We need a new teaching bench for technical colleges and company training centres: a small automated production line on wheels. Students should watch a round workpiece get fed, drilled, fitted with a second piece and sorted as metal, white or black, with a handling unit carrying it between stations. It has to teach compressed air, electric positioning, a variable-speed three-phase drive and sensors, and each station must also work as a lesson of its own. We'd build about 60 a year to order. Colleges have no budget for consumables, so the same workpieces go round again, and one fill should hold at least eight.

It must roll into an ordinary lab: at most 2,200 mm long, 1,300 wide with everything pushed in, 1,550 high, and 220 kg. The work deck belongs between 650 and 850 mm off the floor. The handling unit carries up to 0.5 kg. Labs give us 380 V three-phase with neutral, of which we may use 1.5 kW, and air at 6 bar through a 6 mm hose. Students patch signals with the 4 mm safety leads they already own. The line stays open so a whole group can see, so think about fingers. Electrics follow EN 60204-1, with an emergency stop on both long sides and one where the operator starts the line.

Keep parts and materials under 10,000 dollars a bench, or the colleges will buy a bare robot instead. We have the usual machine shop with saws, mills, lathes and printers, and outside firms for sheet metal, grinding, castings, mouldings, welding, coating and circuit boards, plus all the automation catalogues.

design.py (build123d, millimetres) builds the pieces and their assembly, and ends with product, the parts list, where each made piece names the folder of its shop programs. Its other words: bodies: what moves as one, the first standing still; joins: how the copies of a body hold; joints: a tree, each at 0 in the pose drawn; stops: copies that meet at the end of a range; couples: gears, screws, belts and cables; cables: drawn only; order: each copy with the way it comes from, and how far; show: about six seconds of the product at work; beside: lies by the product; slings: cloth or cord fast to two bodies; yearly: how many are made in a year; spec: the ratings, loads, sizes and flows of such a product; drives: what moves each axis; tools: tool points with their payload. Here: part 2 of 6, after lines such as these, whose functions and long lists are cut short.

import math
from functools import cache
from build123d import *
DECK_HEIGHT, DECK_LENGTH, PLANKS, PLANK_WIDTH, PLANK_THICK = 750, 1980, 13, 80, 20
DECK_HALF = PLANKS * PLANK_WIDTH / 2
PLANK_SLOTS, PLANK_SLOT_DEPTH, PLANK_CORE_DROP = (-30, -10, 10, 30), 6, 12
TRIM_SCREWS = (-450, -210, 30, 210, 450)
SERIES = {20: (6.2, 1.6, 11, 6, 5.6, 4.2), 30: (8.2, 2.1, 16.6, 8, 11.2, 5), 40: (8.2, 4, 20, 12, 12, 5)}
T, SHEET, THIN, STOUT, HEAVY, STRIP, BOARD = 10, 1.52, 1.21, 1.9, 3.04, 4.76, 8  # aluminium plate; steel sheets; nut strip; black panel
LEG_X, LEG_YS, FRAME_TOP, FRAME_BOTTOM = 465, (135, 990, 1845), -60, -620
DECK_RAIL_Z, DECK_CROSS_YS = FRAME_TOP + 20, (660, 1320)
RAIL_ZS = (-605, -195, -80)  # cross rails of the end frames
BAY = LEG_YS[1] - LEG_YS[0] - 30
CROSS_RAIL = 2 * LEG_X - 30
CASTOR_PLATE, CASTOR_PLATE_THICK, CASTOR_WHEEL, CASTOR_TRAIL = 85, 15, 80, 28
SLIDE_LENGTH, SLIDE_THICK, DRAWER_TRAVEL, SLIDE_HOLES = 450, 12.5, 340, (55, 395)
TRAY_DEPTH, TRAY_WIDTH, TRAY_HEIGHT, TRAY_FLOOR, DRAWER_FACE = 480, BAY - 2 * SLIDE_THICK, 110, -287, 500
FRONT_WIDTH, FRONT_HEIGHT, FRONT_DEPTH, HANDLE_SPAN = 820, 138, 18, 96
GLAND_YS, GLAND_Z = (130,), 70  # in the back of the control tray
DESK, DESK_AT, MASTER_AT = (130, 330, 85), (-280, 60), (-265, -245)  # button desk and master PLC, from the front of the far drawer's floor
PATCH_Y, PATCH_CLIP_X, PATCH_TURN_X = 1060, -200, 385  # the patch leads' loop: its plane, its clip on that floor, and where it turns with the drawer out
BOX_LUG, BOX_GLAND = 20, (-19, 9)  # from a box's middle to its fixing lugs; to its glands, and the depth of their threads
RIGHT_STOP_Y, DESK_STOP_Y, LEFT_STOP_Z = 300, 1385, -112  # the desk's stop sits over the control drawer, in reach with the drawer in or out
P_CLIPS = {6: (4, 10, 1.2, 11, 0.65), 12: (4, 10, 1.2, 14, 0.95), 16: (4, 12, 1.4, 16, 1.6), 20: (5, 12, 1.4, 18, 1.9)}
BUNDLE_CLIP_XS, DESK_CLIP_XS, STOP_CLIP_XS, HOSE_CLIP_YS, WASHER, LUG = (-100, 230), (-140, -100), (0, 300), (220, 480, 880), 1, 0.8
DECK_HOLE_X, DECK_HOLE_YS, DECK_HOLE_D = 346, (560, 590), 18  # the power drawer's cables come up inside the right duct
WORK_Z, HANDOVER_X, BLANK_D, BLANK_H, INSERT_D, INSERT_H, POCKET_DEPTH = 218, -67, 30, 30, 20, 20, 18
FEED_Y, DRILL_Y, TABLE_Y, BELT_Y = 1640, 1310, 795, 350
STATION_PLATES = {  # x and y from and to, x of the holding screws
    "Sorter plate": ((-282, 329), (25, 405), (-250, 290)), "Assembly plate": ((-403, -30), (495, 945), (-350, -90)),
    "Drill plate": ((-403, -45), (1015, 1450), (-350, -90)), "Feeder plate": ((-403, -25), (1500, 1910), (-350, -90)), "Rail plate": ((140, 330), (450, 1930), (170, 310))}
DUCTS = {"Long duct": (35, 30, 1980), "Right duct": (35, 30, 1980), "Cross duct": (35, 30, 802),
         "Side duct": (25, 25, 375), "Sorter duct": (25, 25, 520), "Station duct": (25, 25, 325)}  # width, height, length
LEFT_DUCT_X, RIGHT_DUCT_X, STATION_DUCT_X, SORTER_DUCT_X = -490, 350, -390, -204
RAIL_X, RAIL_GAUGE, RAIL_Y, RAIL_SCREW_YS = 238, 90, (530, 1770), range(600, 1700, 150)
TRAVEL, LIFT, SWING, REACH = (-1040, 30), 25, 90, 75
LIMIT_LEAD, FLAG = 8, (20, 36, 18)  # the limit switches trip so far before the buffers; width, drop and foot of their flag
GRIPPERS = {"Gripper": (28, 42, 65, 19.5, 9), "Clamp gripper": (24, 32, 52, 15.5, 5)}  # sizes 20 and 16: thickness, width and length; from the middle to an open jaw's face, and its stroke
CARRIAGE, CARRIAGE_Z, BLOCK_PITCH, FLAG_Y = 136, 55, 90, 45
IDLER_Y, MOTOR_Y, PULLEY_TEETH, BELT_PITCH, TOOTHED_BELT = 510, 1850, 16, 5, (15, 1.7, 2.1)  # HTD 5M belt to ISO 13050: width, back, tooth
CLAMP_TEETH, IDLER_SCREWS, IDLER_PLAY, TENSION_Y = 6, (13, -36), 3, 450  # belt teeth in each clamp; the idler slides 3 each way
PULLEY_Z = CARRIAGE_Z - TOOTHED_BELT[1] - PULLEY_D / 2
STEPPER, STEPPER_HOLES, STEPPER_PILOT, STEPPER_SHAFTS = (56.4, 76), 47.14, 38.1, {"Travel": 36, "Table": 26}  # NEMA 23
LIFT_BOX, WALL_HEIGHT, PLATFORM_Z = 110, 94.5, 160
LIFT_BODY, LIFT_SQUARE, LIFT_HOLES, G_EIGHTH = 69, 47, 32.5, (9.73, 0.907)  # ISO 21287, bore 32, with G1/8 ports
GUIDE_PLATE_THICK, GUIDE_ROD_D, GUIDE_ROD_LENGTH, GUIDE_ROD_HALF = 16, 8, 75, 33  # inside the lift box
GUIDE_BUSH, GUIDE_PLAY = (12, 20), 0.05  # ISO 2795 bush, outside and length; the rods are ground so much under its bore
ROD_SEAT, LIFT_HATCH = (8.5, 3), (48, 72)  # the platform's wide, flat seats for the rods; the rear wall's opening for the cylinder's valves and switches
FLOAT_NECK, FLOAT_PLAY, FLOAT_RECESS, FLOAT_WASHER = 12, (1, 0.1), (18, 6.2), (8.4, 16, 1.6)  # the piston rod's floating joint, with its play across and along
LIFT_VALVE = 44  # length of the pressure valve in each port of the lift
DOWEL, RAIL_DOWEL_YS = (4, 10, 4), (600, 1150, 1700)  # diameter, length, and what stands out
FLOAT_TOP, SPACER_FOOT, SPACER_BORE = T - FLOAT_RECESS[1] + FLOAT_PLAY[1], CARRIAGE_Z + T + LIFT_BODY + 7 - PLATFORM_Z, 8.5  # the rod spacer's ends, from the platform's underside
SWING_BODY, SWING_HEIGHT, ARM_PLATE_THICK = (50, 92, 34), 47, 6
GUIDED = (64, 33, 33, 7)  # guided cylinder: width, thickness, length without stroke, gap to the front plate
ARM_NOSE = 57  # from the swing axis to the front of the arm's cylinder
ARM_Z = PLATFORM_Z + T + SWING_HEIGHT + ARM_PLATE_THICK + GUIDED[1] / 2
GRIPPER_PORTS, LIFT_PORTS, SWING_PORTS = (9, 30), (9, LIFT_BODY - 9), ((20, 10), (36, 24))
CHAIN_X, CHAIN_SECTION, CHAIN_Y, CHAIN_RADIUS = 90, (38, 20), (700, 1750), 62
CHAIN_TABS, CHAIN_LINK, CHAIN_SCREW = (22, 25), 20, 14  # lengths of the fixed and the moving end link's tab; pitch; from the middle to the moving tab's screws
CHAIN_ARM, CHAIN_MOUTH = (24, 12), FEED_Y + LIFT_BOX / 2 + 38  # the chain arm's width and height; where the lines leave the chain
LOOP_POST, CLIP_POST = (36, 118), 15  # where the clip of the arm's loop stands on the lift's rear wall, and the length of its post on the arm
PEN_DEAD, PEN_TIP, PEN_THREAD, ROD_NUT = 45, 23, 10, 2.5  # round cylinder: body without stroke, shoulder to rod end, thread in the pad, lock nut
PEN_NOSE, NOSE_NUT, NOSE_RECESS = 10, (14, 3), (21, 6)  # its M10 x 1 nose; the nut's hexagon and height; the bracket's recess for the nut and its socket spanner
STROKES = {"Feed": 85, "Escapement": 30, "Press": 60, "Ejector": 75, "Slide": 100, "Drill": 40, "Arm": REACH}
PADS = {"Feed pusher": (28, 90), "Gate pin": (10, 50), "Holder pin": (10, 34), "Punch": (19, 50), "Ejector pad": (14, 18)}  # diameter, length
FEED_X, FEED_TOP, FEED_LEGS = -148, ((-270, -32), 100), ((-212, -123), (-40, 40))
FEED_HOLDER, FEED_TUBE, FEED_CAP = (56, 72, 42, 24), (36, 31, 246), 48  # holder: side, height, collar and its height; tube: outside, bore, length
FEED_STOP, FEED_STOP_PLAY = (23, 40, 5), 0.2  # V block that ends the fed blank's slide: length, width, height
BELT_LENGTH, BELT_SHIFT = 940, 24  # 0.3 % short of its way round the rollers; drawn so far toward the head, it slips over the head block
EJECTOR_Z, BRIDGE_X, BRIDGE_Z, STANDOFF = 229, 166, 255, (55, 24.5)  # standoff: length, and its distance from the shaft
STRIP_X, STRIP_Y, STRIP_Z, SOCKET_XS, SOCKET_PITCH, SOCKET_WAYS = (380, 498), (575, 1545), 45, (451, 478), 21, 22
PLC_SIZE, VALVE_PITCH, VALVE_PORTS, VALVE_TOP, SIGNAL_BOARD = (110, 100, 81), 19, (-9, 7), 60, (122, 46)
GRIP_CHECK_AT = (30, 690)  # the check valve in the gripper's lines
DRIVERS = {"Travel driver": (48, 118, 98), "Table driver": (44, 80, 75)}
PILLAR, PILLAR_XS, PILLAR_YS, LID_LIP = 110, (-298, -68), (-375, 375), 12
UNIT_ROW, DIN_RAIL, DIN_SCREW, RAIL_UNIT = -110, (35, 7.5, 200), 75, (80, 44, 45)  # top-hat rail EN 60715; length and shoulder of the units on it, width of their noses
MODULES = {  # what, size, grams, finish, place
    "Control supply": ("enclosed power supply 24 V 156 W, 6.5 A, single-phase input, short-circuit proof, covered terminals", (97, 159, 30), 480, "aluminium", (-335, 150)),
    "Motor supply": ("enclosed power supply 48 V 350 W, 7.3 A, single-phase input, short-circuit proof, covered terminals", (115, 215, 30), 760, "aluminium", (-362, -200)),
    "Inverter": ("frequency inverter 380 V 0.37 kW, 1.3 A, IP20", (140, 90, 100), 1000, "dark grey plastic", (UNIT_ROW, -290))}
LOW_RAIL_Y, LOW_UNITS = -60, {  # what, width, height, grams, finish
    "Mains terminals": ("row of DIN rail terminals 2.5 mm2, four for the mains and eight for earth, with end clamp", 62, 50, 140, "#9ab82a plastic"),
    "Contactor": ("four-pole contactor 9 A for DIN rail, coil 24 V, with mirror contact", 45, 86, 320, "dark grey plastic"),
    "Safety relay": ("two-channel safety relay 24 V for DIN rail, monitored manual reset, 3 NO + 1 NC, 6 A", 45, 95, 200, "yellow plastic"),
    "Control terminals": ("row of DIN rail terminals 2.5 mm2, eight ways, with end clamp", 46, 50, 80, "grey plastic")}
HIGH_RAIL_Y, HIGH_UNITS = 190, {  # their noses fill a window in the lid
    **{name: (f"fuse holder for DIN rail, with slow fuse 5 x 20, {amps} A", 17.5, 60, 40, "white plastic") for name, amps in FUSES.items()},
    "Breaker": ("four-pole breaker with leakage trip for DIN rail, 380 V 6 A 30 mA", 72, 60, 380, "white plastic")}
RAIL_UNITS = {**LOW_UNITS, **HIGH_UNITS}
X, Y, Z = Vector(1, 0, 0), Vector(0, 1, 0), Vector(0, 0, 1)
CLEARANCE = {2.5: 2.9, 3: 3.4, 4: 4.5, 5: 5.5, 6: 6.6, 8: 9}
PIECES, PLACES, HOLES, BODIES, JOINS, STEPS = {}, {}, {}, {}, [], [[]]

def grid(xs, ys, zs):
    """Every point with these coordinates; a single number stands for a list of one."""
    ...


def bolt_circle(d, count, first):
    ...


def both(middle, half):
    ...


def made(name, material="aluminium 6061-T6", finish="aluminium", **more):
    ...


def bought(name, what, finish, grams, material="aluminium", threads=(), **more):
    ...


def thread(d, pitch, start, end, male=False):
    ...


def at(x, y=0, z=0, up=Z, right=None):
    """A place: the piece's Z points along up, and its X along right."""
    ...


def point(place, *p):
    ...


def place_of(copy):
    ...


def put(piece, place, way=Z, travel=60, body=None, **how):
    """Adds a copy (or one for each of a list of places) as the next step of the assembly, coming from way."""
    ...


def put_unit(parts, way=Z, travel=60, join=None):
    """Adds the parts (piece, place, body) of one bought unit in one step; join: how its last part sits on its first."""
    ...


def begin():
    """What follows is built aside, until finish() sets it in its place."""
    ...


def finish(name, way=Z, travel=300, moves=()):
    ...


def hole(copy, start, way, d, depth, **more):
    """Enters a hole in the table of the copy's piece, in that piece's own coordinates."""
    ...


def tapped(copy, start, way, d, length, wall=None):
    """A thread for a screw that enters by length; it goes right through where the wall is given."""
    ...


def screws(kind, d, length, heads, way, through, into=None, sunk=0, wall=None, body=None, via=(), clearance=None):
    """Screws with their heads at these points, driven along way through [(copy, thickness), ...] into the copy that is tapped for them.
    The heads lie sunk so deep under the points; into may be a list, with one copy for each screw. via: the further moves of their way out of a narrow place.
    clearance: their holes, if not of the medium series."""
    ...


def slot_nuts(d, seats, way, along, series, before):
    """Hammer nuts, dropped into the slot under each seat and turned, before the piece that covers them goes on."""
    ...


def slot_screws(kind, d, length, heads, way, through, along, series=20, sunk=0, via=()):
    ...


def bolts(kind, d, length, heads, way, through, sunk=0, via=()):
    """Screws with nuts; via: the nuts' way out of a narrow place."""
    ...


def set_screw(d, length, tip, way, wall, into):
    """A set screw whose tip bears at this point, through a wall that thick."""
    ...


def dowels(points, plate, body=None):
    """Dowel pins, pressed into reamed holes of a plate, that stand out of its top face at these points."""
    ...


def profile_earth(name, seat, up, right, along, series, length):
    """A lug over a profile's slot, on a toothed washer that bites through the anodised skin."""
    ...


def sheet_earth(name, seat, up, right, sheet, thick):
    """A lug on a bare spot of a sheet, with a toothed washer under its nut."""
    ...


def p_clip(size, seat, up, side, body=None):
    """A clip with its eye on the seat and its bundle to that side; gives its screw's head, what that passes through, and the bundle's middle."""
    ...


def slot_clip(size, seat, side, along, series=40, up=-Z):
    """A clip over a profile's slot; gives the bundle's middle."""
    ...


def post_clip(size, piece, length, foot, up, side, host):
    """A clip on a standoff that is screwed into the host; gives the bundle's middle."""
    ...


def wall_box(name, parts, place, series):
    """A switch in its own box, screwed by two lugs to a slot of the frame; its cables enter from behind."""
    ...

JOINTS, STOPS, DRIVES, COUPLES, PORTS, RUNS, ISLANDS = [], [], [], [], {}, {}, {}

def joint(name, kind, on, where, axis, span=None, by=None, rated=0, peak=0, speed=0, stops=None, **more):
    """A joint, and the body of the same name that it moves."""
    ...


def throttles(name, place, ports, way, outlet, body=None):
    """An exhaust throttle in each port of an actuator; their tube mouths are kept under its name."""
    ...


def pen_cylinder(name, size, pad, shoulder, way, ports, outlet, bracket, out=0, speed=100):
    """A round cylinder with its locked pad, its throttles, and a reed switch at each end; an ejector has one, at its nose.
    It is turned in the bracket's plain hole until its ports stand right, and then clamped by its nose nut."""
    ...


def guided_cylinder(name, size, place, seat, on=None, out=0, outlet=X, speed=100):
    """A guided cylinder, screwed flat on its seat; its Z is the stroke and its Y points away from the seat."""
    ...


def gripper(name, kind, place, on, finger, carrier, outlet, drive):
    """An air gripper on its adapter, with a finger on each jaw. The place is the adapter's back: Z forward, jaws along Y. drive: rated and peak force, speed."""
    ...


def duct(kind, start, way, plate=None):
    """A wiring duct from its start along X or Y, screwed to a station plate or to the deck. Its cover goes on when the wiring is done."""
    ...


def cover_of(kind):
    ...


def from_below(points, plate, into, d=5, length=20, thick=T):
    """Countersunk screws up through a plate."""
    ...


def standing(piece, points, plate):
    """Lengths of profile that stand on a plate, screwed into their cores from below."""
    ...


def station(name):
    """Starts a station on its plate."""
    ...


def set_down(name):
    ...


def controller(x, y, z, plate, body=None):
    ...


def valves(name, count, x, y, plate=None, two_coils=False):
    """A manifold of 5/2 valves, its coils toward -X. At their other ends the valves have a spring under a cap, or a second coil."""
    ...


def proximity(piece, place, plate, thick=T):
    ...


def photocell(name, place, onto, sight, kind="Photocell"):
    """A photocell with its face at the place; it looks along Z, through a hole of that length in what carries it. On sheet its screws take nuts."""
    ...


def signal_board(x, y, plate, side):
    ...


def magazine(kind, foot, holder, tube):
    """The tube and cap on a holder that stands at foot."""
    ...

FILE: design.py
def list_pieces():
    cream = "#d5d4c0 paint"
    for name in ("Deck plank", "Cable plank", "Deck end rail", "Deck side rail", "Deck cross rail", "Corner leg", "Middle leg", "Cross rail", "Foot rail", "Conveyor rail", "Conveyor leg",
                 "Table leg", "Magazine post", "Press post", "Drill column", "Feeder leg", "Feeder tie"):
        made(name, "aluminium 6063-T6")
    for name in STATION_PLATES:
        made(name, finish=cream)
    for name in ("Castor plate", "Motor mount", "Idler block", "Idler foot", "Tension block", "Sensor bracket", "Metal blank", "End stop", "Carriage plate", "Belt clamp", "Lift front wall", "Lift rear wall", "Lift side wall", "Guide plate", "Rod spacer", "Platform",
                 "Arm plate", "Gripper adapter", "Finger", "Chain arm", "Feeder top", "Feed holder", "Feed cap", "Feed bracket", "Slide post", "Clamp jaw", "Drill back", "Drill mount",
                 "Table top", "Table hub", "Disc", "Nest", "Anvil", "Magazine plate", "Insert holder", "Insert cap", "Escapement plate", "Press plate", "Punch", "Chute", "Chute post",
                 "Head block front", "Head block rear", "Tail block", "Belt bed", "Head roller", "Tail roller", "Entry guide", "Ejector bracket", "Stand foot", "Motor stand", "Stand rib",
                 "Encoder plate", "Strip end", "Feed stop", "Cell plate"):
        made(name)
    for name in ("Drawer tray", "Power tray", "Drawer front", "Button desk", "Sensor bridge", "Strip housing", "Screen frame"):
        made(name, "steel DC01", "#d8ddd2 paint")
    made("Screen stand", "mild steel S235", "#d8ddd2 paint")
    made("Power lid", "aluminium 5052-H32", "#d8ddd2 paint")
    for name in ("Feed pusher", "Gate pin", "Holder pin", "Ejector pad", "White blank", "White insert"):
        made(name, "acetal (POM)", "white plastic")
    for name in ("blank", "insert"):
        PIECES[f"Black {name}"] = dict(PIECES[f"White {name}"], finish="black plastic")
    for name in ("End panel", "Top panel"):
        made(name, "MDF", "#1b1b1d paint")
    for name in ("Feed tube", "Insert tube"):
        made(name, "acrylic", "clear")
    for name in ("End trim", "Tail axle"):
        made(name, "stainless steel 304", "stainless steel")
    made("Guide rod", "hardened shaft steel", "ground steel")
    for name in ("Nut strip", "Home flag"):
        made(name, "mild steel S235", "zinc steel")
    made("Signal board", "FR4", "green")
    for name in PADS:
        PIECES[name]["threads"] = [thread(5, 0.8, (0, 0, 0), (0, 0, PEN_THREAD + 1.3))]
    PIECES["Guide rod"]["threads"] = [thread(4, 0.7, (0, 0, GUIDE_ROD_LENGTH), (0, 0, GUIDE_ROD_LENGTH - 10))]

    def unit(what, *parts):
        for name, *rest in parts:
            bought(name, what, *rest)

    unit("stem castor with brake, 80 x 32 PU, M12, 120 kg", ("Castor fork", "zinc steel", 420, "zinc steel", [thread(12, 1.75, (0, 0, 0), (0, 0, 14), True)]), ("Castor wheel", "#7a2420 plastic", 125, "TPU"))
    unit("ball-bearing drawer slide 35 x 450, three-quarter extension, hold-in detent, lock-out latch with release lever, 30 kg", ("Slide outer rail", "zinc steel", 240, "zinc steel"), ("Slide inner rail", "zinc steel", 190, "zinc steel"))
    bought("Cable gland", "cable gland M16 x 1.5 with cord grip, 4 to 10 mm", "grey plastic", 6, "PA6", [thread(16, 1.5, (0, 0, -8), (0, 0, 0), True)])
    bought("Gland nut", "lock nut M16 x 1.5", "grey plastic", 1.5, "PA6", [thread(16, 1.5, (0, 0, 0), (0, 0, 5))])
    bought("Handle", "bow handle, 96 between screws", "chrome", 45, "zinc")
    for kind, (w, h, length) in DUCTS.items():
        bought(kind, f"slotted wiring duct {w} x {h}, {length} long", "#a7a9ad plastic", round(length * (w + 1.7 * h) * 0.002), "PVC")
        bought(cover_of(kind), f"duct cover {w}, {length} long", "#adafb4 plastic", round(length * (w + 8) * 0.0017), "PVC")
    for size in ("Feed", "Escapement", "Press", "Ejector"):
        stroke = STROKES[size]
        ports = [thread(5, 0.8, (0, 9.25, z), (0, 4.75, z)) for z in (-6, 6 - PEN_DEAD - stroke)]
        unit(f"round air cylinder 16 x {stroke} with reed switch{'es' * (size != 'Ejector')}, 121 N at 6 bar", (f"{size} cylinder", "stainless steel", 45 + stroke // 4, "stainless steel", [thread(PEN_NOSE, 1, (0, 0, 0), (0, 0, 8), True), *ports]),
             (f"{size} rod", "chrome", 14 + stroke // 6, "stainless steel", [thread(5, 0.8, (0, 0, PEN_TIP - PEN_THREAD - ROD_NUT), (0, 0, PEN_TIP), True)]), (f"{size} switch", "black plastic", 6, "stainless steel"))
    for size in ("Slide", "Drill", "Arm"):
        stroke = STROKES[size]
        ports = [thread(5, 0.8, (0, GUIDED[1] / 2, z), (0, GUIDED[1] / 2 - 4.5, z)) for z in (-8, 8 - GUIDED[2] - stroke)]
        unit(f"guided air cylinder 16 x {stroke} with reed switches, 121 N at 6 bar", (f"{size} cylinder", "aluminium", 170 + 3 * stroke, "aluminium", ports), (f"{size} rods", "chrome", 130 + 3 * stroke // 2, "steel"))
    unit(f"compact air cylinder ISO 21287, 32 x {LIFT} with reed switches, 483 N at 6 bar", ("Lift cylinder", "aluminium", 294, "aluminium", [thread(*G_EIGHTH, (0, LIFT_SQUARE / 2, z), (0, LIFT_SQUARE / 2 - 6, z)) for z in LIFT_PORTS]), ("Lift rod", "chrome", 52, "stainless steel"))
    unit("rotary air actuator with table, rack and pinion, size 10, precision bearing for 2.9 N m, two outside shock absorbers for 0.23 J, reed switches, 1.1 N m at 6 bar",
         ("Swing unit", "#b9b6aa paint", 520, "aluminium", [thread(5, 0.8, (25, y, z), (20.5, y, z)) for y, z in SWING_PORTS]), ("Swing table", "aluminium", 110))
    for kind, what, grams, jaw in (("Gripper", "20 with two long-stroke jaws and reed switch, grip point to 80 mm, 50 N", 235, 14), ("Clamp gripper", "16 with two jaws and reed switch, 48 N", 105, 8)):
        ports = [thread(5, 0.8, (0, GRIPPERS[kind][1] / 2, z), (0, GRIPPERS[kind][1] / 2 - 4.5, z)) for z in GRIPPER_PORTS]
        unit(f"parallel gripper, air cylinder {what} a jaw at 6 bar", (kind, "aluminium", grams, "aluminium", ports), (f"{kind} jaw", "steel", jaw, "stainless steel"))
    bought("Throttle", "exhaust throttle M5, elbow, 4 mm tube", "white plastic", 7, "PBT and brass", [thread(5, 0.8, (0, 0, 0), (0, 0, -4), True)])
    bought("Lift pressure valve", "pressure valve, locked at 1.5 bar, with return flow and exhaust throttle, G1/8, straight, 4 mm tube", "chrome", 34, "brass", [thread(*G_EIGHTH, (0, 0, 0), (0, 0, -5), True)])
    bought("Port plug", "blanking plug for a 6 mm push-in port", "grey plastic", 0.5, "PBT")
    bought("Grip check valve", "piloted check valve with hand release, on a foot, with the tee for its pilot line, 4 mm push-in ports", "aluminium", 90)
    PIECES["Rod nut"] = {"bought": "ISO4035 M5"}
    bought("Nose nut", f"thin panel nut M10 x 1, hexagon {NOSE_NUT[0]}, {NOSE_NUT[1]} thick", "chrome", 2.3, "steel", [thread(PEN_NOSE, 1, (0, 0, 0), (0, 0, NOSE_NUT[1]))])
    PIECES["Float washer"] = {"bought": "ISO7089 M8"}
    PIECES["Dowel"] = {"bought": f"ISO2338 {DOWEL[0]}x{DOWEL[1]}"}
    unit("valve manifold, 4 x 5/2 double solenoid valve 24 V 2.5 W, detented spools, with silencers", ("Valves 4", "#cfc6b2 paint", 450), ("Valve coils 4", "black plastic", 220, "PA6"))
    for count in (1, 3):
        unit(f"valve manifold, {count} x 5/2 solenoid valve 24 V 2.5 W, with silencers", (f"Valves {count}", "#cfc6b2 paint", 70 + 95 * count), (f"Valve coils {count}", "black plastic", 55 * count, "PA6"),
             (f"Valve caps {count}", "black plastic", 6 * count, "PA6"))
    unit("filter-regulator G1/4 with gauge and 24 V soft-start and dump valve, 10 bar", ("Air regulator", "black plastic", 380, "aluminium", [thread(30, 1.5, (24, 0, -20), (24, 0, -11))]),
         ("Filter bowl", "clear", 40, "PC", [thread(30, 1.5, (24, 0, -20), (24, 0, -12), True)]))
    for name, what, grams in (("Travel", "23, 56 x 76, 2.8 A, 1.9 N m", 1000), ("Table", "17, 42 x 48, 1.7 A, with planetary gearhead 10:1, backlash 15 arcmin, 4 N m", 650)):
        unit(f"NEMA stepper motor {what}, D shaft 8 x {STEPPER_SHAFTS[name]}", (f"{name} motor", "black paint", grams, "laminated steel"), (f"{name} motor shaft", "ground steel", 50, "stainless steel"))
        unit(f"stepper driver 48 V, {5 if name == 'Travel' else 3} A", (f"{name} driver", "black paint", 450 if name == "Travel" else 280), (f"{name} driver plug", "#3f9a62 plastic", 20, "PA6"))
    unit("three-phase gear motor 380 V 25 W, 80 frame, 25:1, D shaft 10 at 15 off centre, 3.3 N m", ("Gearmotor", "#a39d98 paint", 2300), ("Gearmotor shaft", "steel", 32, "steel"), ("Gearmotor end cap", "#2c2e2a plastic", 5, "ABS"))
    unit("DC gear motor 24 V 6 W, 28 mm, 600 rpm, 0.08 N m", ("Drill motor", "chrome", 170, "steel"), ("Drill motor shaft", "steel", 8, "steel"))
    bought("Drill relay", "interface relay 24 V, 6 A, on a screw base", "grey plastic", 55, "PA6")
    bought("Earth lug", "ring terminal M4 for 2.5 mm2", "zinc steel", 1, "copper")
    bought("Toothed washer", "toothed contact washer NF E 25-511 for M4, wide, 14.2 x 1", "zinc steel", 1.1, "spring steel")
    bought("DIN rail", f"top-hat rail EN 60715, 35 x 7.5, {DIN_RAIL[2]} long", "zinc steel", 66, "galvanised steel")
    bought("Lid pillar", f"hexagon standoff M4 x {PILLAR}, male and female", "steel", 34, "steel", [thread(4, 0.7, (0, 0, 0), (0, 0, -6), True)])
    for size, (d, width, _, _, grams) in P_CLIPS.items():
        bought(f"P-clip {size}", f"nylon P-clip {size} mm, {width} wide, M{d}", "white plastic" if size == 12 else "black plastic", grams, "PA6")
    bought("Clip post", f"hexagon standoff M4 x {CLIP_POST}, male and female", "steel", 4, "steel", [thread(4, 0.7, (0, 0, 0), (0, 0, -6), True)])
    bought("Deck bush", f"push-in cable bush for a {DECK_HOLE_D} mm hole, bore 15, 22 long", "black plastic", 2, "PA6")
    bought("Grommet", "rubber grommet for an 8 mm hole, 8 x 5, 1.5 mm panel", "white plastic", 0.5, "rubber", flexible=True)
    unit("emergency stop in a yellow box 68 x 68 with fixing lugs, 40 mm latching head, 2 NC, 6 A, IP65", ("Stop box", "yellow plastic", 120, "ABS"), ("Stop box head", "red plastic", 28, "PA6"))
    unit("main switch in a box with fixing lugs, four poles, 380 V 20 A, for a padlock, IP65", ("Main switch", "yellow plastic", 280, "ABS"), ("Main switch knob", "red plastic", 25, "PA6"))
    unit("drill chuck 0.3 to 4 with a 4 mm drill", ("Chuck", "steel", 65, "steel"))
    unit("incremental encoder 38 mm, shaft 6, 500 lines, 24 V", ("Encoder", "#8d8884 paint", 100), ("Encoder shaft", "steel", 9, "steel"))
    bought("Coupling", "elastic jaw coupling 25 x 26, bores 10, 5 N m", "aluminium", 28)
    bought("Encoder coupling", "helical coupling 25 x 26, bores 10 and 6", "aluminium", 26)
    bought("Travel pulley", "timing pulley HTD 5M, 16 teeth, 15 mm belt, bore 8", "aluminium", 24)
    unit("toothed idler HTD 5M, 16 teeth, on two sealed ball bearings", ("Idler sleeve", "steel", 10, "steel"), ("Idler wheel", "aluminium", 22))
    bought("Toothed belt", "timing belt HTD 5M, 15 wide, open, cut to 2690", "black rubber", 160, "rubber", flexible=True)
    bought("Conveyor belt", f"flat belt, PVC on fabric, 60 x 1.5, endless, {BELT_LENGTH} inside", "#4f8a5c rubber", 95, "rubber", flexible=True)
    bought("Travel rail", "supported round rail SBR16, 1240 long", "steel", 3100, "hardened steel on aluminium")
    unit("open linear ball block SBR16UU", ("Ball block", "aluminium", 105), ("Ball bush", "black plastic", 45, "steel"))
    bought("Buffer", "rubber buffer 10 x 5, stud M4", "black rubber", 3, "rubber", [thread(4, 0.7, (0, 0, 0), (0, 0, -6), True)])
    bought("Guide bush", f"sintered bush {GUIDE_ROD_D} x {GUIDE_BUSH[0]} x {GUIDE_BUSH[1]}", "bronze", 8.5, "sintered bronze")
    bought("Cable chain", "cable chain 38 x 20, PA6, with end links", "black plastic", 480, "PA6", flexible=True)
    for size in (6000, 6804):
        PIECES[f"Bearing {size} outer ring"], PIECES[f"Bearing {size} inner ring"] = {"bought": f"BEARING {size}"}, {"bought": f"BEARING {size}"}
    bought("Axle shim", "spacer ring 10 x 14 x 2", "steel", 1.2, "steel")
    bought("Mains plug", "industrial plug 3P + N + E, 380 V 16 A", "red plastic", 190, "PA6")
    bought("Corner bracket", "corner bracket 28 x 28 x 20", "aluminium", 12)
    bought("Standoff", f"hexagon standoff M4 x {STANDOFF[0]}, male and female", "steel", 15, "steel", [thread(4, 0.7, (0, 0, 0), (0, 0, -6), True)])
    bought("Board spacer", "spacer sleeve 6 x 6 for M3", "white plastic", 0.2, "PA6")
    bought("Home switch", "inductive proximity switch 24 V, 5 mm, block", "#d29a1e plastic", 25, "PBT")
    bought("Limit switch", "inductive proximity switch 24 V, 5 mm, block, normally closed, offset frequency", "grey plastic", 25, "PBT")  # so that it works close beside the home switch
    bought("Photocell", "coaxial photoelectric sensor 24 V with background suppression, narrow beam, set to a distance up to 200 mm", "black plastic", 15, "PBT")
    bought("Colour cell", "diffuse photoelectric sensor 24 V, narrow beam, set to a brightness", "black plastic", 15, "PBT")
    bought("Shelf sensor", "diffuse photoelectric sensor 24 V, M12 nose", "#d29a1e plastic", 30, "PBT", [thread(12, 1, (0, 0, 0), (0, 0, 9), True)])
    unit("inductive sensor M12, 24 V, 8 mm on all metals", ("Metal sensor", "chrome", 30, "brass", [thread(12, 1, (0, 0, -22), (0, 0, 14), True)]), ("Metal sensor tail", "#1f5fc0 plastic", 2, "PBT"))
    PIECES["Sensor nut"] = {"bought": "ISO4035 M12x1"}
    unit("stack light 50 mm, red, amber, green, 24 V 3 W", ("Light base", "#c4c0ae plastic", 70, "ABS"), ("Light ring", "white plastic", 10, "ABS"), ("Light cap", "#c4c0ae plastic", 12, "ABS"),
         ("Green lens", "#109055 plastic", 40, "PC"), ("Amber lens", "#f0960e plastic", 40, "PC"), ("Red lens", "#c8141e plastic", 40, "PC"))
    bought("PLC", "compact PLC 24 V, 18 inputs, 12 transistor outputs 0.5 A in groups of 8 and 4, each group with its own supply terminal", "#2f3436 plastic", 380, "PC-ABS")
    for name, (what, _, grams, colour, _) in MODULES.items():
        bought(name, what, colour, grams, "steel and plastics")
    for name, (what, _, _, grams, colour) in RAIL_UNITS.items():
        bought(name, what, colour, grams, "PA6")
    for name, colour in (("Start", "green"), ("Halt", "red"), ("Reset", "yellow")):
        bought(f"{name} button", f"push button 22 mm, {colour}, 1 NO + 1 NC", f"{colour} plastic", 40, "PA6", [thread(22, 1.5, (0, 0, -12), (0, 0, 0), True)])
    bought("Button nut", "ring nut M22 x 1.5", "grey plastic", 4, "PA6", [thread(22, 1.5, (0, 0, 0), (0, 0, 6))])
    bought("Terminal row", "barrier terminal row, 88 ways, 10 A, with cover", "#f0501e plastic", 420, "PA6")
    bought("Socket row", f"row of {SOCKET_WAYS} safety sockets 4 mm, 24 A", "#2e8b62 plastic", 130, "PA6")
    for colour in ("Black", "Red", "Yellow", "Green"):
        bought(f"{colour} plug", f"safety plug 4 mm for one or two leads, {colour.lower()}, 24 A", f"{colour.lower()} plastic", 8, "PA6 and brass")
    unit("barrier terminal block, 6 ways, 25 A, with cover", ("Power terminals", "black plastic", 110, "PA6"), ("Terminal cover", "clear", 12, "PC"))
    unit("touch screen 7 inch, 24 V 5 W, RS-485", ("Touch screen", "#55565a plastic", 620, "ABS"), ("Screen glass", "#14181c plastic", 80, "glass"), ("Screen plug", "black plastic", 20, "PA6"))
    bought("Screen clamp", "panel clamp for the touch screen, M4", "zinc steel", 3, "steel", [thread(4, 0.7, (6, 0, 0), (6, 0, 3))])
    for d in (6, 9, 12, 14, 16):
        bought(f"Cable tie {d}", "cable tie 2.5 x 100, nylon, 80 N", "white plastic", 0.3, "PA6", flexible=True)


def bench():
    plates = {}
    for y, inward in ((LEG_YS[0], 1), (LEG_YS[2], -1)):
        begin()
        left = put("Corner leg", at(-LEG_X, y, FRAME_BOTTOM))
        rails = put("Cross rail", [at(-CROSS_RAIL / 2, y, z, up=X) for z in RAIL_ZS], X)
        for name, z in zip(("End panel", "Top panel"), RAIL_ZS):
            put(name, at(0, y + BOARD / 2, z + 15 - SERIES[30][3], up=-Y), X, 1000)
        right = put("Corner leg", at(LEG_X, y, FRAME_BOTTOM, right=-X), X)
        for side, leg in ((-1, left), (1, right)):
            screws("cap", 6, 35, grid(side * (LEG_X + 15), y, RAIL_ZS), X * -side, [(leg, 30)], rails, sunk=SERIES[30][3])
            plates[side, y] = put("Castor plate", at(side * LEG_X, y, FRAME_BOTTOM - CASTOR_PLATE_THICK, right=X * -side if side * inward < 0 else Y * inward), -Z)
            screws("cap", 6, 16, grid(side * LEG_X, y, FRAME_BOTTOM - CASTOR_PLATE_THICK), Z, [(plates[side, y], CASTOR_PLATE_THICK)], leg, sunk=8.5)
            slot_screws("cap", 6, 12, grid(side * (LEG_X - 50), y, FRAME_BOTTOM - CASTOR_PLATE_THICK), Z, [(plates[side, y], CASTOR_PLATE_THICK)], X, 30, sunk=9.5)
        finish(f"end frame {y}", Y * -inward)
    legs = []
    for side in (-1, 1):
        begin()
        foot = put("Foot rail", at(side * LEG_X, LEG_YS[0] + 15, RAIL_ZS[0], up=Y))
        legs.append(put("Middle leg", at(side * LEG_X, LEG_YS[1], RAIL_ZS[0] + 15, right=X * -side)))
        screws("cap", 6, 35, grid(side * LEG_X, LEG_YS[1], FRAME_BOTTOM), Z, [(foot, 30)], legs[-1], sunk=SERIES[30][3])
        if side > 0:
            profile_earth("frame earth", Vector(LEG_X - 15, LEG_YS[1], -110), -X, -Y, Z, 30, 8)  # the frame's own earth
        ys = (LEG_YS[0] + 50, LEG_YS[2] - 50)
        slot_nuts(6, grid(side * LEG_X, ys, FRAME_BOTTOM), Z, Y, 30, None)
        finish(f"side frame {side}", X * side)
        screws("cap", 6, 12, grid(side * LEG_X, ys, FRAME_BOTTOM - CASTOR_PLATE_THICK), Z, [([plates[side, y] for y in LEG_YS[::2]], CASTOR_PLATE_THICK)], sunk=9.5)
    rail = put("Cross rail", at(-CROSS_RAIL / 2, LEG_YS[1], RAIL_ZS[1], up=X), Y)
    for side, leg in zip((-1, 1), legs):
        screws("cap", 6, 35, grid(side * (LEG_X + 15), LEG_YS[1], RAIL_ZS[1]), X * -side, [(leg, 30)], rail, sunk=SERIES[30][3])
    for (side, y), plate in plates.items():
        inward = 1 if y == LEG_YS[0] else -1
        stem = Vector(side * (LEG_X - 26), y + inward * 26, FRAME_BOTTOM - CASTOR_PLATE_THICK)
        hole(plate, stem, Z, 12, CASTOR_PLATE_THICK, pitch=1.75, thread=CASTOR_PLATE_THICK)
        place = at(stem, right=Y * side)
        put_unit([("Castor fork", place), ("Castor wheel", place)], -Z, 20)
    z = DECK_RAIL_Z
    sides = put("Deck side rail", [at(s * LEG_X, y, z, up=Y * -s, right=X * -s) for s, y in ((-1, 40), (1, DECK_LENGTH - 40))])
    cross = put("Deck cross rail", [at(20 - LEG_X, y, z, up=X) for y in DECK_CROSS_YS])
    for k, (s, rail) in enumerate(zip((-1, 1), sides)):
        screws("cap", 6, 40, grid(s * LEG_X, LEG_YS, -PLANK_THICK), -Z, [(rail, 40)], [f"Corner leg-{1 + k}", legs[k], f"Corner leg-{3 + k}"], sunk=SERIES[40][3])
        screws("cap", 6, 40, grid(s * (LEG_X + 20), DECK_CROSS_YS, z), X * -s, [(rail, 40)], cross, sunk=SERIES[40][3])
    for y, inward in ((20, 1), (DECK_LENGTH - 20, -1)):
        rail = put("Deck end rail", at(-DECK_HALF * inward, y, z, up=X * inward, right=Y * inward), Y * -inward)
        screws("cap", 6, 40, grid(both(0, LEG_X), y - 20 * inward, z), Y * inward, [(rail, 40)], sides, sunk=SERIES[40][3])
        put("Nut strip", at(0, y, -PLANK_THICK - SERIES[40][1] - STRIP), X, 1060)


def under_deck():
    """The main switch, the three emergency stops, and the clips for the cables and the air hose"""
    for name, side, shift in (("deck bundle", -Y, 0), ("mains bundle", Y, 30)):
        PORTS[name] = [slot_clip(20, Vector(x + shift, DECK_CROSS_YS[0], FRAME_TOP), side, X) for x in BUNDLE_CLIP_XS]
    PORTS["hose"] = [slot_clip(6, Vector(LEG_X, y, FRAME_TOP), X, Y) for y in HOSE_CLIP_YS]
    PORTS["desk cables"] = [slot_clip(6, Vector(x, LEG_YS[1], RAIL_ZS[1] - 15), X, X, 30) for x in DESK_CLIP_XS]
    PORTS["desk stop run"] = [slot_clip(6, Vector(x, DECK_CROSS_YS[1], FRAME_TOP), Y, X) for x in STOP_CLIP_XS]
    PORTS["patch top"] = slot_clip(20, Vector(LEG_X, PATCH_Y + P_CLIPS[20][3], FRAME_TOP), -Y, Y)
    on_rail = lambda y: at(LEG_X + 20, y, DECK_RAIL_Z - BOX_LUG, up=X, right=Z)
    wall_box("main switch", ("Main switch", "Main switch knob"), on_rail(PORTS["mains bundle"][0].Y), 40)
    wall_box("right stop", ("Stop box", "Stop box head"), on_rail(RIGHT_STOP_Y), 40)
    wall_box("desk stop", ("Stop box", "Stop box head"), on_rail(DESK_STOP_Y), 40)
    wall_box("left stop", ("Stop box", "Stop box head"), at(-LEG_X - 15, LEG_YS[1] - BOX_LUG, LEFT_STOP_Z, up=-X, right=Y), 30)


def deck():
    middles = [PLANK_WIDTH * (k - (PLANKS - 1) / 2) for k in range(PLANKS)]
    planks = [put("Cable plank" if abs(x - DECK_HOLE_X) < PLANK_WIDTH / 2 else "Deck plank", at(x, DECK_LENGTH, 0, up=-Y)) for x in middles]
    for y, inward, strip in ((0, 1, "Nut strip-1"), (DECK_LENGTH, -1, "Nut strip-2")):
        heads = [Vector(x + s, y + 20 * inward, 0) for x in middles for s in PLANK_SLOTS[1:3]]
        screws("cap", 4, 25, heads, -Z, [([p for p in planks for _ in range(2)], PLANK_THICK)], sunk=PLANK_SLOT_DEPTH)
        for p in heads:
            tapped(strip, p - Z * (PLANK_THICK + SERIES[40][1]), -Z, 4, STRIP, STRIP)
        trim = put("End trim", at(0, y, -PLANK_THICK / 2, up=Y * -inward, right=X * inward), Y * -inward)
        xs = [x * inward for x in TRIM_SCREWS]
        screws("button", 5, 12, grid(xs, y - SHEET * inward, -PLANK_CORE_DROP), Y * inward, [(trim, SHEET)], [planks[round(x / PLANK_WIDTH) + PLANKS // 2] for x in xs])


def drawer(name, piece, y, out, glands, fit_out):
    """A drawer in the bay whose middle is at y, pulled out so far; glands: their places along its back."""
    inners = []
    for side in (-1, 1):
        place = at(0, y + side * BAY / 2, RAIL_ZS[1], up=Y * -side, right=X)
        outer, inner = put_unit([("Slide outer rail", place), ("Slide inner rail", place * Pos(out, 0, 0), name)], Y * -side, 30)
        slot_screws("button", 4, 8, [point(place, x, 0, 1.5) for x in SLIDE_HOLES], Y * side, [(outer, 1.5)], X, 30, via=[Y * -side * 20, X * 800])
        inners.append(inner)
    begin()
    origin = Vector(DRAWER_FACE - SHEET + out, y, TRAY_FLOOR)
    tray = put(piece, at(origin - X * TRAY_DEPTH / 2), body=name)
    front = put("Drawer front", at(origin + Vector(SHEET, 0, 56), up=-X, right=Y), X, body=name)
    for s in (-200, 200):
        handle = put("Handle", at(origin + Vector(SHEET, s, 56), up=X), X, body=name)
        screws("button", 4, 10, grid(origin.X - THIN, both(y + s, HANDLE_SPAN / 2), origin.Z + 56), X, [(tray, THIN), (front, SHEET)], handle, via=[-X * 20, Z * 200])
    backs = grid(origin.X - TRAY_DEPTH, [y + s for s in glands], origin.Z + GLAND_Z)
    for p in backs:
        hole(tray, p, X, 16.3, THIN)
    put("Cable gland", [at(p, up=-X) for p in backs], -X, 20, name)
    put("Gland nut", [at(p + X * THIN, up=X) for p in backs], X, 20, name)
    PORTS[name] = backs
    fit_out(name, tray, origin + Z * THIN)
    finish(name, X, 560)
    for side, inner in zip((-1, 1), inners):
        screws("button", 4, 5, grid([out + x for x in (120, 330)], y + side * (TRAY_WIDTH / 2 - THIN), RAIL_ZS[1]), Y * side, [(tray, THIN)], inner, wall=3.5, via=[Z * 60, X * 900])
    joint(name, "slide", "frame", (SLIDE_LENGTH, y, RAIL_ZS[1]), X, (-out, DRAWER_TRAVEL - out), stops=[[outer, inner]] * 2, holds_by=[outer, inner])  # the slides latch when fully out


def controls(name, tray, floor):
    """The master PLC, the clip for its patch leads, and the button desk, which standoffs raise to 604 over the floor (EN 60204-1)."""
    controller(*(floor + Vector(MASTER_AT)), tray, name)
    head, clip, PORTS["patch foot"] = p_clip(20, Vector(floor.X + PATCH_CLIP_X, PATCH_Y + P_CLIPS[20][3], floor.Z), Z, -Y, name)
    bolts("button", 5, 10, [head], -Z, [clip, (tray, THIN)])
    middle = floor + Vector(DESK_AT)
    feet = [middle + p for p in grid(both(0, DESK[0] / 2 + 10), both(0, DESK[1] / 2 - 20), 0)]
    posts = pillars("Standoff", feet, tray, name)
    begin()
    desk = put("Button desk", at(middle + Z * STANDOFF[0]), body=name)
    for y, button in zip((-20, 40, 100), ("Start button", "Halt button", "Reset button")):
        top = middle + Vector(0, y, STANDOFF[0] + DESK[2])
        hole(desk, top, -Z, 22.3, SHEET)
        put(button, at(top), body=name)
        put("Button nut", at(top - Z * SHEET, up=-Z), -Z, 90, name)
    finish("button desk", Z, 130)
    screws("button", 4, 8, [p + Z * (STANDOFF[0] + SHEET) for p in feet], -Z, [(desk, SHEET)], posts)


def pillars(piece, feet, tray, body):
    """Standoffs on a tray's floor, with a nut under it."""
    for p in feet:
        hole(tray, p, -Z, CLEARANCE[4], THIN)
    copies = put(piece, [at(p) for p in feet], Z, 20, body)
    PIECES["Nut M4"] = {"bought": "ISO4032 M4"}
    put("Nut M4", [at(p - Z * THIN, up=-Z) for p in feet], -Z, 14, body)
    return copies


def switchgear(name, tray, floor):
    """Supplies and inverter on the floor; the other units clip on two rails, one of them raised to the lid."""
    ISLANDS["power"] = floor
    for module, (_, (_, length, _), _, _, (x, y)) in MODULES.items():
        copy = put(module, at(floor + Vector(x, y, 0), right=Y), body=name)
        screws("button", 4, 6, [floor + p for p in grid(both(x, length / 2 - 15), y, -THIN)], Z, [(tray, THIN)], copy)
    for y, units, rise in ((LOW_RAIL_Y, LOW_UNITS, 0), (HIGH_RAIL_Y, HIGH_UNITS, STANDOFF[0])):
        feet = [floor + p for p in grid(UNIT_ROW, both(y, DIN_SCREW), 0)]
        posts = pillars("Standoff", feet, tray, name) if rise else None
        rail = put("DIN rail", at(floor + Vector(UNIT_ROW, y, rise), right=Y), body=name)
        if rise:
            screws("button", 4, 8, [p + Z * (rise + 1) for p in feet], -Z, [(rail, 1)], posts)
        else:
            bolts("button", 4, 8, [p + Z for p in feet], -Z, [(rail, 1), (tray, THIN)])
        edge = y - sum(size[1] for size in units.values()) / 2
        for piece, (_, width, *_) in units.items():
            JOINS.append([put(piece, at(floor + Vector(UNIT_ROW, edge + width / 2, rise + DIN_RAIL[1]), right=Y), Z, 20, name), rail, "snap"])
            edge += width
    sheet_earth("tray earth", floor + Vector(-330, -60, 0), Z, X, tray, THIN)
    PORTS["lid pillars"] = pillars("Lid pillar", [floor + p for p in grid(PILLAR_XS, PILLAR_YS, 0)], tray, name)


def power_lid(body):
    """The lid is screwed down, so that only a tool opens the power drawer; the breaker and the fuses are worked from outside."""
    seat = ISLANDS["power"] + Z * PILLAR
    begin()
    lid = put("Power lid", at(seat), body=body)
    sheet_earth("lid earth", seat + Vector(-260, 60, 0), -Z, -Y, lid, SHEET)
    finish("power lid", moves=[Z * 40, X * 600])
    screws("button", 4, 8, [seat + p for p in grid(PILLAR_XS, PILLAR_YS, SHEET)], -Z, [(lid, SHEET)], PORTS["lid pillars"])

def transfer():
    plate = station("Rail plate")
    dowels(grid(RAIL_X - RAIL_GAUGE / 2 + 20 + DOWEL[0] / 2, RAIL_DOWEL_YS, T), plate)  # the left rail lies against these, and the carriage lines up the right one
    for x in both(RAIL_X, RAIL_GAUGE / 2):
        rail = put("Travel rail", at(x, RAIL_Y[0], T, up=Z))
        screws("button", 5, 12, grid(both(x, 15), RAIL_SCREW_YS, T + 4), -Z, [(rail, 4)], plate, wall=T)
    for piece, trips_at, edge in (("Home switch", 0, 1), ("Limit switch", TRAVEL[1] - LIMIT_LEAD, 1), ("Limit switch", TRAVEL[0] + LIMIT_LEAD, -1)):
        proximity(piece, at(RAIL_X - 84, FEED_Y + FLAG_Y + trips_at + edge * FLAG[0] / 2, T), plate)
    middle, top = Vector(RAIL_X, FEED_Y, 0), CARRIAGE_Z + T
    on = lambda x, y, z: middle + Vector(x, y, z)
    begin()
    carriage = put("Carriage plate", at(on(0, 0, CARRIAGE_Z)), body="travel")
    for p in grid(both(0, RAIL_GAUGE / 2), both(0, BLOCK_PITCH / 2), CARRIAGE_Z):
        unit = put_unit([("Ball block", at(middle + p), "travel"), ("Ball bush", at(middle + p), "travel")], -Z, join="press")
        screws("flat", 5, 16, [middle + p + q for q in grid(both(0, 16), both(0, 15), T)], -Z, [(carriage, T)], unit[0])
    cylinder, rod = put_unit([("Lift cylinder", at(on(0, 0, top)), "travel"), ("Lift rod", at(on(0, 0, top)), "lift")])
    pattern = grid(both(0, LIFT_HOLES / 2), both(0, LIFT_HOLES / 2), 0)
    from_below([on(0, 0, top) + p for p in pattern], carriage, cylinder, 6, 20)
    ports = [on(0, LIFT_SQUARE / 2, top + z) for z in LIFT_PORTS]
    put("Lift pressure valve", [at(p, up=Y) for p in ports], Y, 12, "travel")  # the platform moves with 1.5 bar only: 121 N up, 104 N and its own 25 N down
    PORTS["lift"] = [("travel", p + Y * LIFT_VALVE, Y) for p in ports]
    guide = put("Guide plate", at(on(0, 0, top + LIFT_BODY)), body="travel")
    screws("cap", 6, 20, [on(0, 0, top + LIFT_BODY + GUIDE_PLATE_THICK) + p for p in pattern], -Z, [(guide, GUIDE_PLATE_THICK)], cylinder, sunk=6.5)
    corners = grid(both(0, GUIDE_ROD_HALF), both(0, GUIDE_ROD_HALF), 0)
    JOINS.extend([bush, guide, "press"] for bush in put("Guide bush", [at(on(0, 0, top + LIFT_BODY + GUIDE_PLATE_THICK) + p) for p in corners], body="travel"))
    wall_at = lambda way: at(on(0, 0, top) + way * (LIFT_BOX / 2 - T), up=way, right=Z.cross(way))
    for way in (X, -X, -Y):
        wall = put(f"Lift {'side' if way.X else 'front'} wall", wall_at(way), way, 40, "travel")
        from_below([on(0, 0, top) + way * (LIFT_BOX - T) / 2 + Z.cross(way) * s for s in (-12, 12)], carriage, wall, 4, 20)
        if way.X:
            screws("flat", 4, 16, [on(way.X * LIFT_BOX / 2, s, top + LIFT_BODY + 8) for s in (-8, 8)], -way, [(wall, T)], guide)
    rear = put("Lift rear wall", wall_at(Y), Y, 40, "travel")  # it comes off from behind, with the manipulator on its rails
    for side, wall in ((1, "Lift side wall-1"), (-1, "Lift side wall-2")):
        screws("flat", 4, 20, [on(side * (LIFT_BOX - T) / 2, LIFT_BOX / 2, top + z) for z in (25, 60)], -Y, [(rear, T)], wall)
    arm = put("Chain arm", at(on(0, LIFT_BOX / 2, CHAIN_SECTION[1] + 2 * CHAIN_RADIUS)), Y, body="travel")
    for s in (-1, 1):
        clamp = put("Belt clamp", at(on(0, s * CARRIAGE / 2, CARRIAGE_Z), right=X * -s), -Z, 40, "travel")
        screws("cap", 4, 20, [on(x, s * (CARRIAGE / 2 - 6), top) for x in (-14, 14)], -Z, [(carriage, T)], clamp, wall=11)
    flag = put("Home flag", at(on(-CARRIAGE / 2, FLAG_Y, top), up=-X), -X, 20, "travel")
    screws("button", 3, 6, [on(-CARRIAGE / 2 - STOUT, y, top - T / 2) for y in both(FLAG_Y, 4)], X, [(flag, STOUT)], carriage)
    screws("cap", 4, 25, [on(x, LIFT_BOX / 2 + CHAIN_ARM[0], CHAIN_SECTION[1] + 2 * CHAIN_RADIUS + CHAIN_ARM[1] / 2) for x in (-44, -28)], -Y, [(arm, CHAIN_ARM[0])], rear, sunk=8, wall=T)
    put("Rod spacer", at(on(0, 0, PLATFORM_Z)), body="lift")
    begin()
    platform = put("Platform", at(on(0, 0, PLATFORM_Z)), body="lift")
    rods = put("Guide rod", [at(on(0, 0, PLATFORM_Z + ROD_SEAT[1] - GUIDE_ROD_LENGTH) + p) for p in corners], -Z, body="lift")
    screws("button", 4, 14, [on(0, 0, PLATFORM_Z + T) + p for p in corners], -Z, [(platform, T - ROD_SEAT[1])])  # drawn tight once the rods stand in their bushes, which line them up
    pins = [on(s * 15, s * 40, PLATFORM_Z + T) for s in (-1, 1)]
    dowels(pins, platform, "lift")
    finish("platform", Z, 100)
    hole(platform, on(0, 0, PLATFORM_Z + T - FLOAT_RECESS[1]), -Z, FLOAT_NECK + FLOAT_PLAY[0], T - FLOAT_RECESS[1], bore=FLOAT_RECESS[0], sunk=FLOAT_RECESS[1])
    put("Float washer", at(on(0, 0, PLATFORM_Z + FLOAT_TOP)), Z, 20, "lift")  # it is clamped on the spacer's neck and leaves the platform free, so that the piston rod guides nothing
    screws("button", 8, 35, [on(0, 0, PLATFORM_Z + FLOAT_TOP + FLOAT_WASHER[2])], -Z, [], body="lift")
    tapped(rod, on(0, 0, top + LIFT_BODY + 7), -Z, 8, 11)
    seat = at(on(0, 0, PLATFORM_Z + T))
    unit = put_unit([("Swing unit", seat, "lift"), ("Swing table", seat, "swing")])
    for p in pins:
        hole(unit[0], p, Z, DOWEL[0] + 0.03, DOWEL[2] + 1)
    screws("cap", 5, 35, [point(seat, -s * 12, s * 30, SWING_BODY[2]) for s in (-1, 1)], -Z, [(unit[0], SWING_BODY[2])], platform, sunk=7, wall=T)
    throttles("swing", seat, [(25, y, z) for y, z in SWING_PORTS], X, Y, "lift")
    bed = put("Arm plate", seat * Pos(0, 0, SWING_HEIGHT), body="swing")
    screws("flat", 5, 12, [point(seat, p + Z * (SWING_HEIGHT + ARM_PLATE_THICK)) for p in bolt_circle(32, 4, 45)], -Z, [(bed, ARM_PLATE_THICK)], unit[1])
    joint("travel", "slide", "frame", on(0, 0, CARRIAGE_Z), Y, TRAVEL, ["Travel motor-1", "Travel motor shaft-1"], 50, 100, 300, [["Belt clamp-1", "Buffer-1"], ["Belt clamp-2", "Buffer-2"]])
    joint("lift", "slide", "travel", on(0, 0, PLATFORM_Z), Z, (0, LIFT), [cylinder, rod], 100, 120, 80)
    joint("swing", "hinge", "lift", on(0, 0, PLATFORM_Z + T + SWING_BODY[2]), Z, (0, SWING), unit, 0.9, 1.1, 120)
    rods = guided_cylinder("reach", "Arm", at(on(-ARM_NOSE, 0, ARM_Z), up=-X, right=-Y), bed, "swing", speed=150)
    gripper("grip", "Gripper", at(on(-ARM_NOSE - GUIDED[3] - T, 0, ARM_Z), up=-X, right=Z), "reach", "Finger", rods, Z, (42, 50, 50))
    PORTS["loop foot"] = post_clip(16, "Standoff", STANDOFF[0], on(LOOP_POST[0], LIFT_BOX / 2, LOOP_POST[1]), Y, -Z, rear)
    PORTS["loop head"] = post_clip(12, "Clip post", CLIP_POST, on(GUIDED[2] + REACH - ARM_NOSE, P_CLIPS[12][3], ARM_Z), X, -Y, "Arm cylinder-1")
    finish("manipulator", Y, 260)
    begin()
    face = Vector(RAIL_X + 18, MOTOR_Y, PULLEY_Z)
    mount = put("Motor mount", at(face, up=-X, right=Y))
    motor, _ = put_unit([("Travel motor", at(face, up=-X, right=Y)), ("Travel motor shaft", at(face, up=-X, right=Y), "travel pulley")], X)
    screws("cap", 4, 12, [face + p for p in grid(5, both(0, STEPPER_HOLES / 2), both(0, STEPPER_HOLES / 2))], -X, [(motor, 5)], mount, wall=8)
    pulley = put("Travel pulley", at(face - X * 36, up=X), -X, body="travel pulley")
    set_screw(4, 4, face + Vector(-32, 3.5, 0), -Y, 5, pulley)
    finish("travel drive")
    from_below(grid(face.X - 4, both(MOTOR_Y, 13), T), plate, mount, 4, 16)
    begin()
    axle = at(RAIL_X - 11, IDLER_Y, PULLEY_Z, up=X)
    foot = put("Idler foot", at(RAIL_X, IDLER_Y, T))
    fork = put("Idler block", at(RAIL_X, IDLER_Y, 2 * T))
    from_below(grid(both(RAIL_X, 16), both(IDLER_Y - 4, 14), 2 * T), foot, fork, 4, 16)
    sleeve, wheel = put_unit([("Idler sleeve", axle), ("Idler wheel", axle, "idler")], Y)
    screws("button", 6, 40, grid(RAIL_X - 21, IDLER_Y, PULLEY_Z), X, [(fork, 10), (sleeve, 22)], fork, wall=10)
    finish("idler")
    screws("cap", 5, 18, grid(both(RAIL_X, IDLER_SCREWS[0]), IDLER_Y + IDLER_SCREWS[1], 2 * T), -Z, [(foot, T)], plate, wall=T)
    anchor = put("Tension block", at(RAIL_X, TENSION_Y, T))  # its screw draws the idler back and holds it there
    from_below(grid(both(RAIL_X, 9), TENSION_Y + 7, T), plate, anchor, 4, 20)
    screws("cap", 5, 35, grid(RAIL_X, TENSION_Y, PULLEY_Z), Y, [(anchor, 12)], sunk=5)
    tapped(fork, Vector(RAIL_X, IDLER_Y - 28, PULLEY_Z), Y, 5, 8, 11)
    stop = put("End stop", at(RAIL_X - 16, FEED_Y + CARRIAGE / 2 + TRAVEL[1] + 5, T))
    from_below([place_of(stop).position + Y * s for s in (16, 28)], plate, stop, 4, 16)
    for host, y, way in ((fork, FEED_Y - CARRIAGE / 2 + TRAVEL[0] - 5, Y), (stop, place_of(stop).position.Y, -Y)):
        tapped(host, Vector(RAIL_X - 16, y, 47), -way, 4, 6)
        put("Buffer", at(RAIL_X - 16, y, 47, up=way), way, 10)
    belt = put("Toothed belt", at(RAIL_X, IDLER_Y, PULLEY_Z), in_place="threaded")
    joint("travel pulley", "hinge", "frame", face, X)
    joint("idler", "hinge", "frame", axle.position, X)
    COUPLES.append({"follows": "travel pulley", "drive": "travel", "ratio": -360 / (PULLEY_TEETH * BELT_PITCH), "between": [pulley, "Belt clamp-1"], "belt": belt})
    COUPLES.append({"follows": "idler", "drive": "travel pulley", "between": [wheel, pulley], "belt": belt})
    set_down("Rail plate")
    chain = put("Cable chain", at(CHAIN_X, CHAIN_Y[0], 0), -X, 60)
    slot_screws("button", 4, 6, grid(CHAIN_X, (CHAIN_Y[0] - 16, CHAIN_Y[0] - 6), 2), -Z, [(chain, 2)], Y)
    PORTS["chain foot"] = slot_clip(16, Vector(CHAIN_X + 20, CHAIN_Y[0] - CHAIN_TABS[0] - 20, 0), -X, Y, 20, Z)  # a clip at each end of the chain grips all its lines
    under_arm = Vector(CHAIN_X, FEED_Y + LIFT_BOX / 2, CHAIN_SECTION[1] + 2 * CHAIN_RADIUS)
    screws("button", 4, 12, [under_arm + p for p in grid(both(0, CHAIN_SCREW), CHAIN_ARM[0] - 6, -2)], Z, [(chain, 2)], arm, wall=CHAIN_ARM[1], body="travel")
    head, clip, PORTS["chain head"] = p_clip(16, under_arm + Vector(P_CLIPS[16][3], 6, 0), -Z, -X, "travel")
    screws("button", 4, 12, [head], Z, [clip], arm, wall=CHAIN_ARM[1])
    valves("transfer", 4, 70, 545, two_coils=True)  # they keep their state through a stop, so that the arm neither swings back nor lets go when the air returns
    check = put("Grip check valve", at(*GRIP_CHECK_AT, 0))  # it keeps the air in the jaws' closing line while the supply is vented
    slot_screws("button", 4, 8, grid(GRIP_CHECK_AT[0], both(GRIP_CHECK_AT[1], 20), 3), -Z, [(check, 3)], Y)
    PORTS["grip check"] = [("frame", point(place_of(check), x, -12, 30), -Y) for x in VALVE_PORTS[::-1]]
    ISLANDS["grip check"] = (1, place_of(check))
    unit = put_unit([("Travel driver", at(410, 1865, 0)), ("Travel driver plug", at(410, 1865, 0))])
    slot_screws("button", 4, 8, grid(410, both(1865, DRIVERS["Travel driver"][1] / 2 + 5), 3), -Z, [(unit[0], 3)], Y)


def station_ducts(plate, y, crossings):
    side = duct("Side duct", Vector(STATION_DUCT_X, y, T), Y, plate)
    return [side, *(duct("Station duct", Vector(STATION_DUCT_X + 13, c, T), X, plate) for c in crossings)]


def feeder():
    plate = station("Feeder plate")
    station_ducts(plate, 1510, (1712, 1868))
    controller(-270, 1790, T, plate)
    signal_board(-120, 1790, plate, -1)
    valves("feeder", 1, -290, 1570, plate)
    feet = grid(FEED_LEGS[0], [FEED_Y + y for y in FEED_LEGS[1]], T)
    legs = standing("Feeder leg", feet, plate)
    for k, y in enumerate(FEED_LEGS[1]):
        tie = put("Feeder tie", at(FEED_LEGS[0][0] + 10, FEED_Y + y, 186, up=X))
        for leg, x, way in ((legs[k], FEED_LEGS[0][0] - 10, X), (legs[k + 2], FEED_LEGS[0][1] + 10, -X)):
            screws("button", 5, 30, grid(x, FEED_Y + y, 186), way, [(leg, 20)], tie)
    foot = Vector(FEED_X, FEED_Y, WORK_Z)
    begin()
    top = put("Feeder top", at(foot - Z * T))
    holder = put("Feed holder", at(foot))
    from_below([foot + Vector(-18, y, 0) for y in (-22, 22)], top, holder, 4, 20)
    shoulder = Vector(HANDOVER_X - BLANK_D / 2 - STROKES["Feed"] - PADS["Feed pusher"][1] - PEN_TIP + PEN_THREAD, FEED_Y, WORK_Z + 15.5)
    begin()
    bracket = put("Feed bracket", at(shoulder, up=X))
    pen_cylinder("feed", "Feed", "Feed pusher", shoulder, X, Z, -Y, bracket)
    finish("feed unit", -X, 60)
    from_below(grid(shoulder.X + T / 2, both(FEED_Y, 14), WORK_Z), top, bracket, 4, 20)
    hole(top, Vector(HANDOVER_X, FEED_Y, WORK_Z - T), Z, 12, T, pitch=1, thread=T)
    put("Shelf sensor", at(HANDOVER_X, FEED_Y, WORK_Z - T), -Z, 20)
    stop = put("Feed stop", at(HANDOVER_X, FEED_Y, WORK_Z))
    screws("flat", 4, 12, grid(HANDOVER_X + 25, both(FEED_Y, 12), WORK_Z + FEED_STOP[2]), -Z, [(stop, FEED_STOP[2])], top, wall=T)
    finish("feeder top")
    screws("flat", 5, 20, [p + Z * (WORK_Z - T) for p in feet], -Z, [(top, T)], legs)
    photocell("feed cell", at(foot + Vector(0, FEED_HOLDER[0] / 2, 40), up=-Y, right=X), holder, FEED_HOLDER[0] / 2)
    magazine("Feed", foot, FEED_HOLDER, FEED_TUBE)
    set_down("Feeder plate")
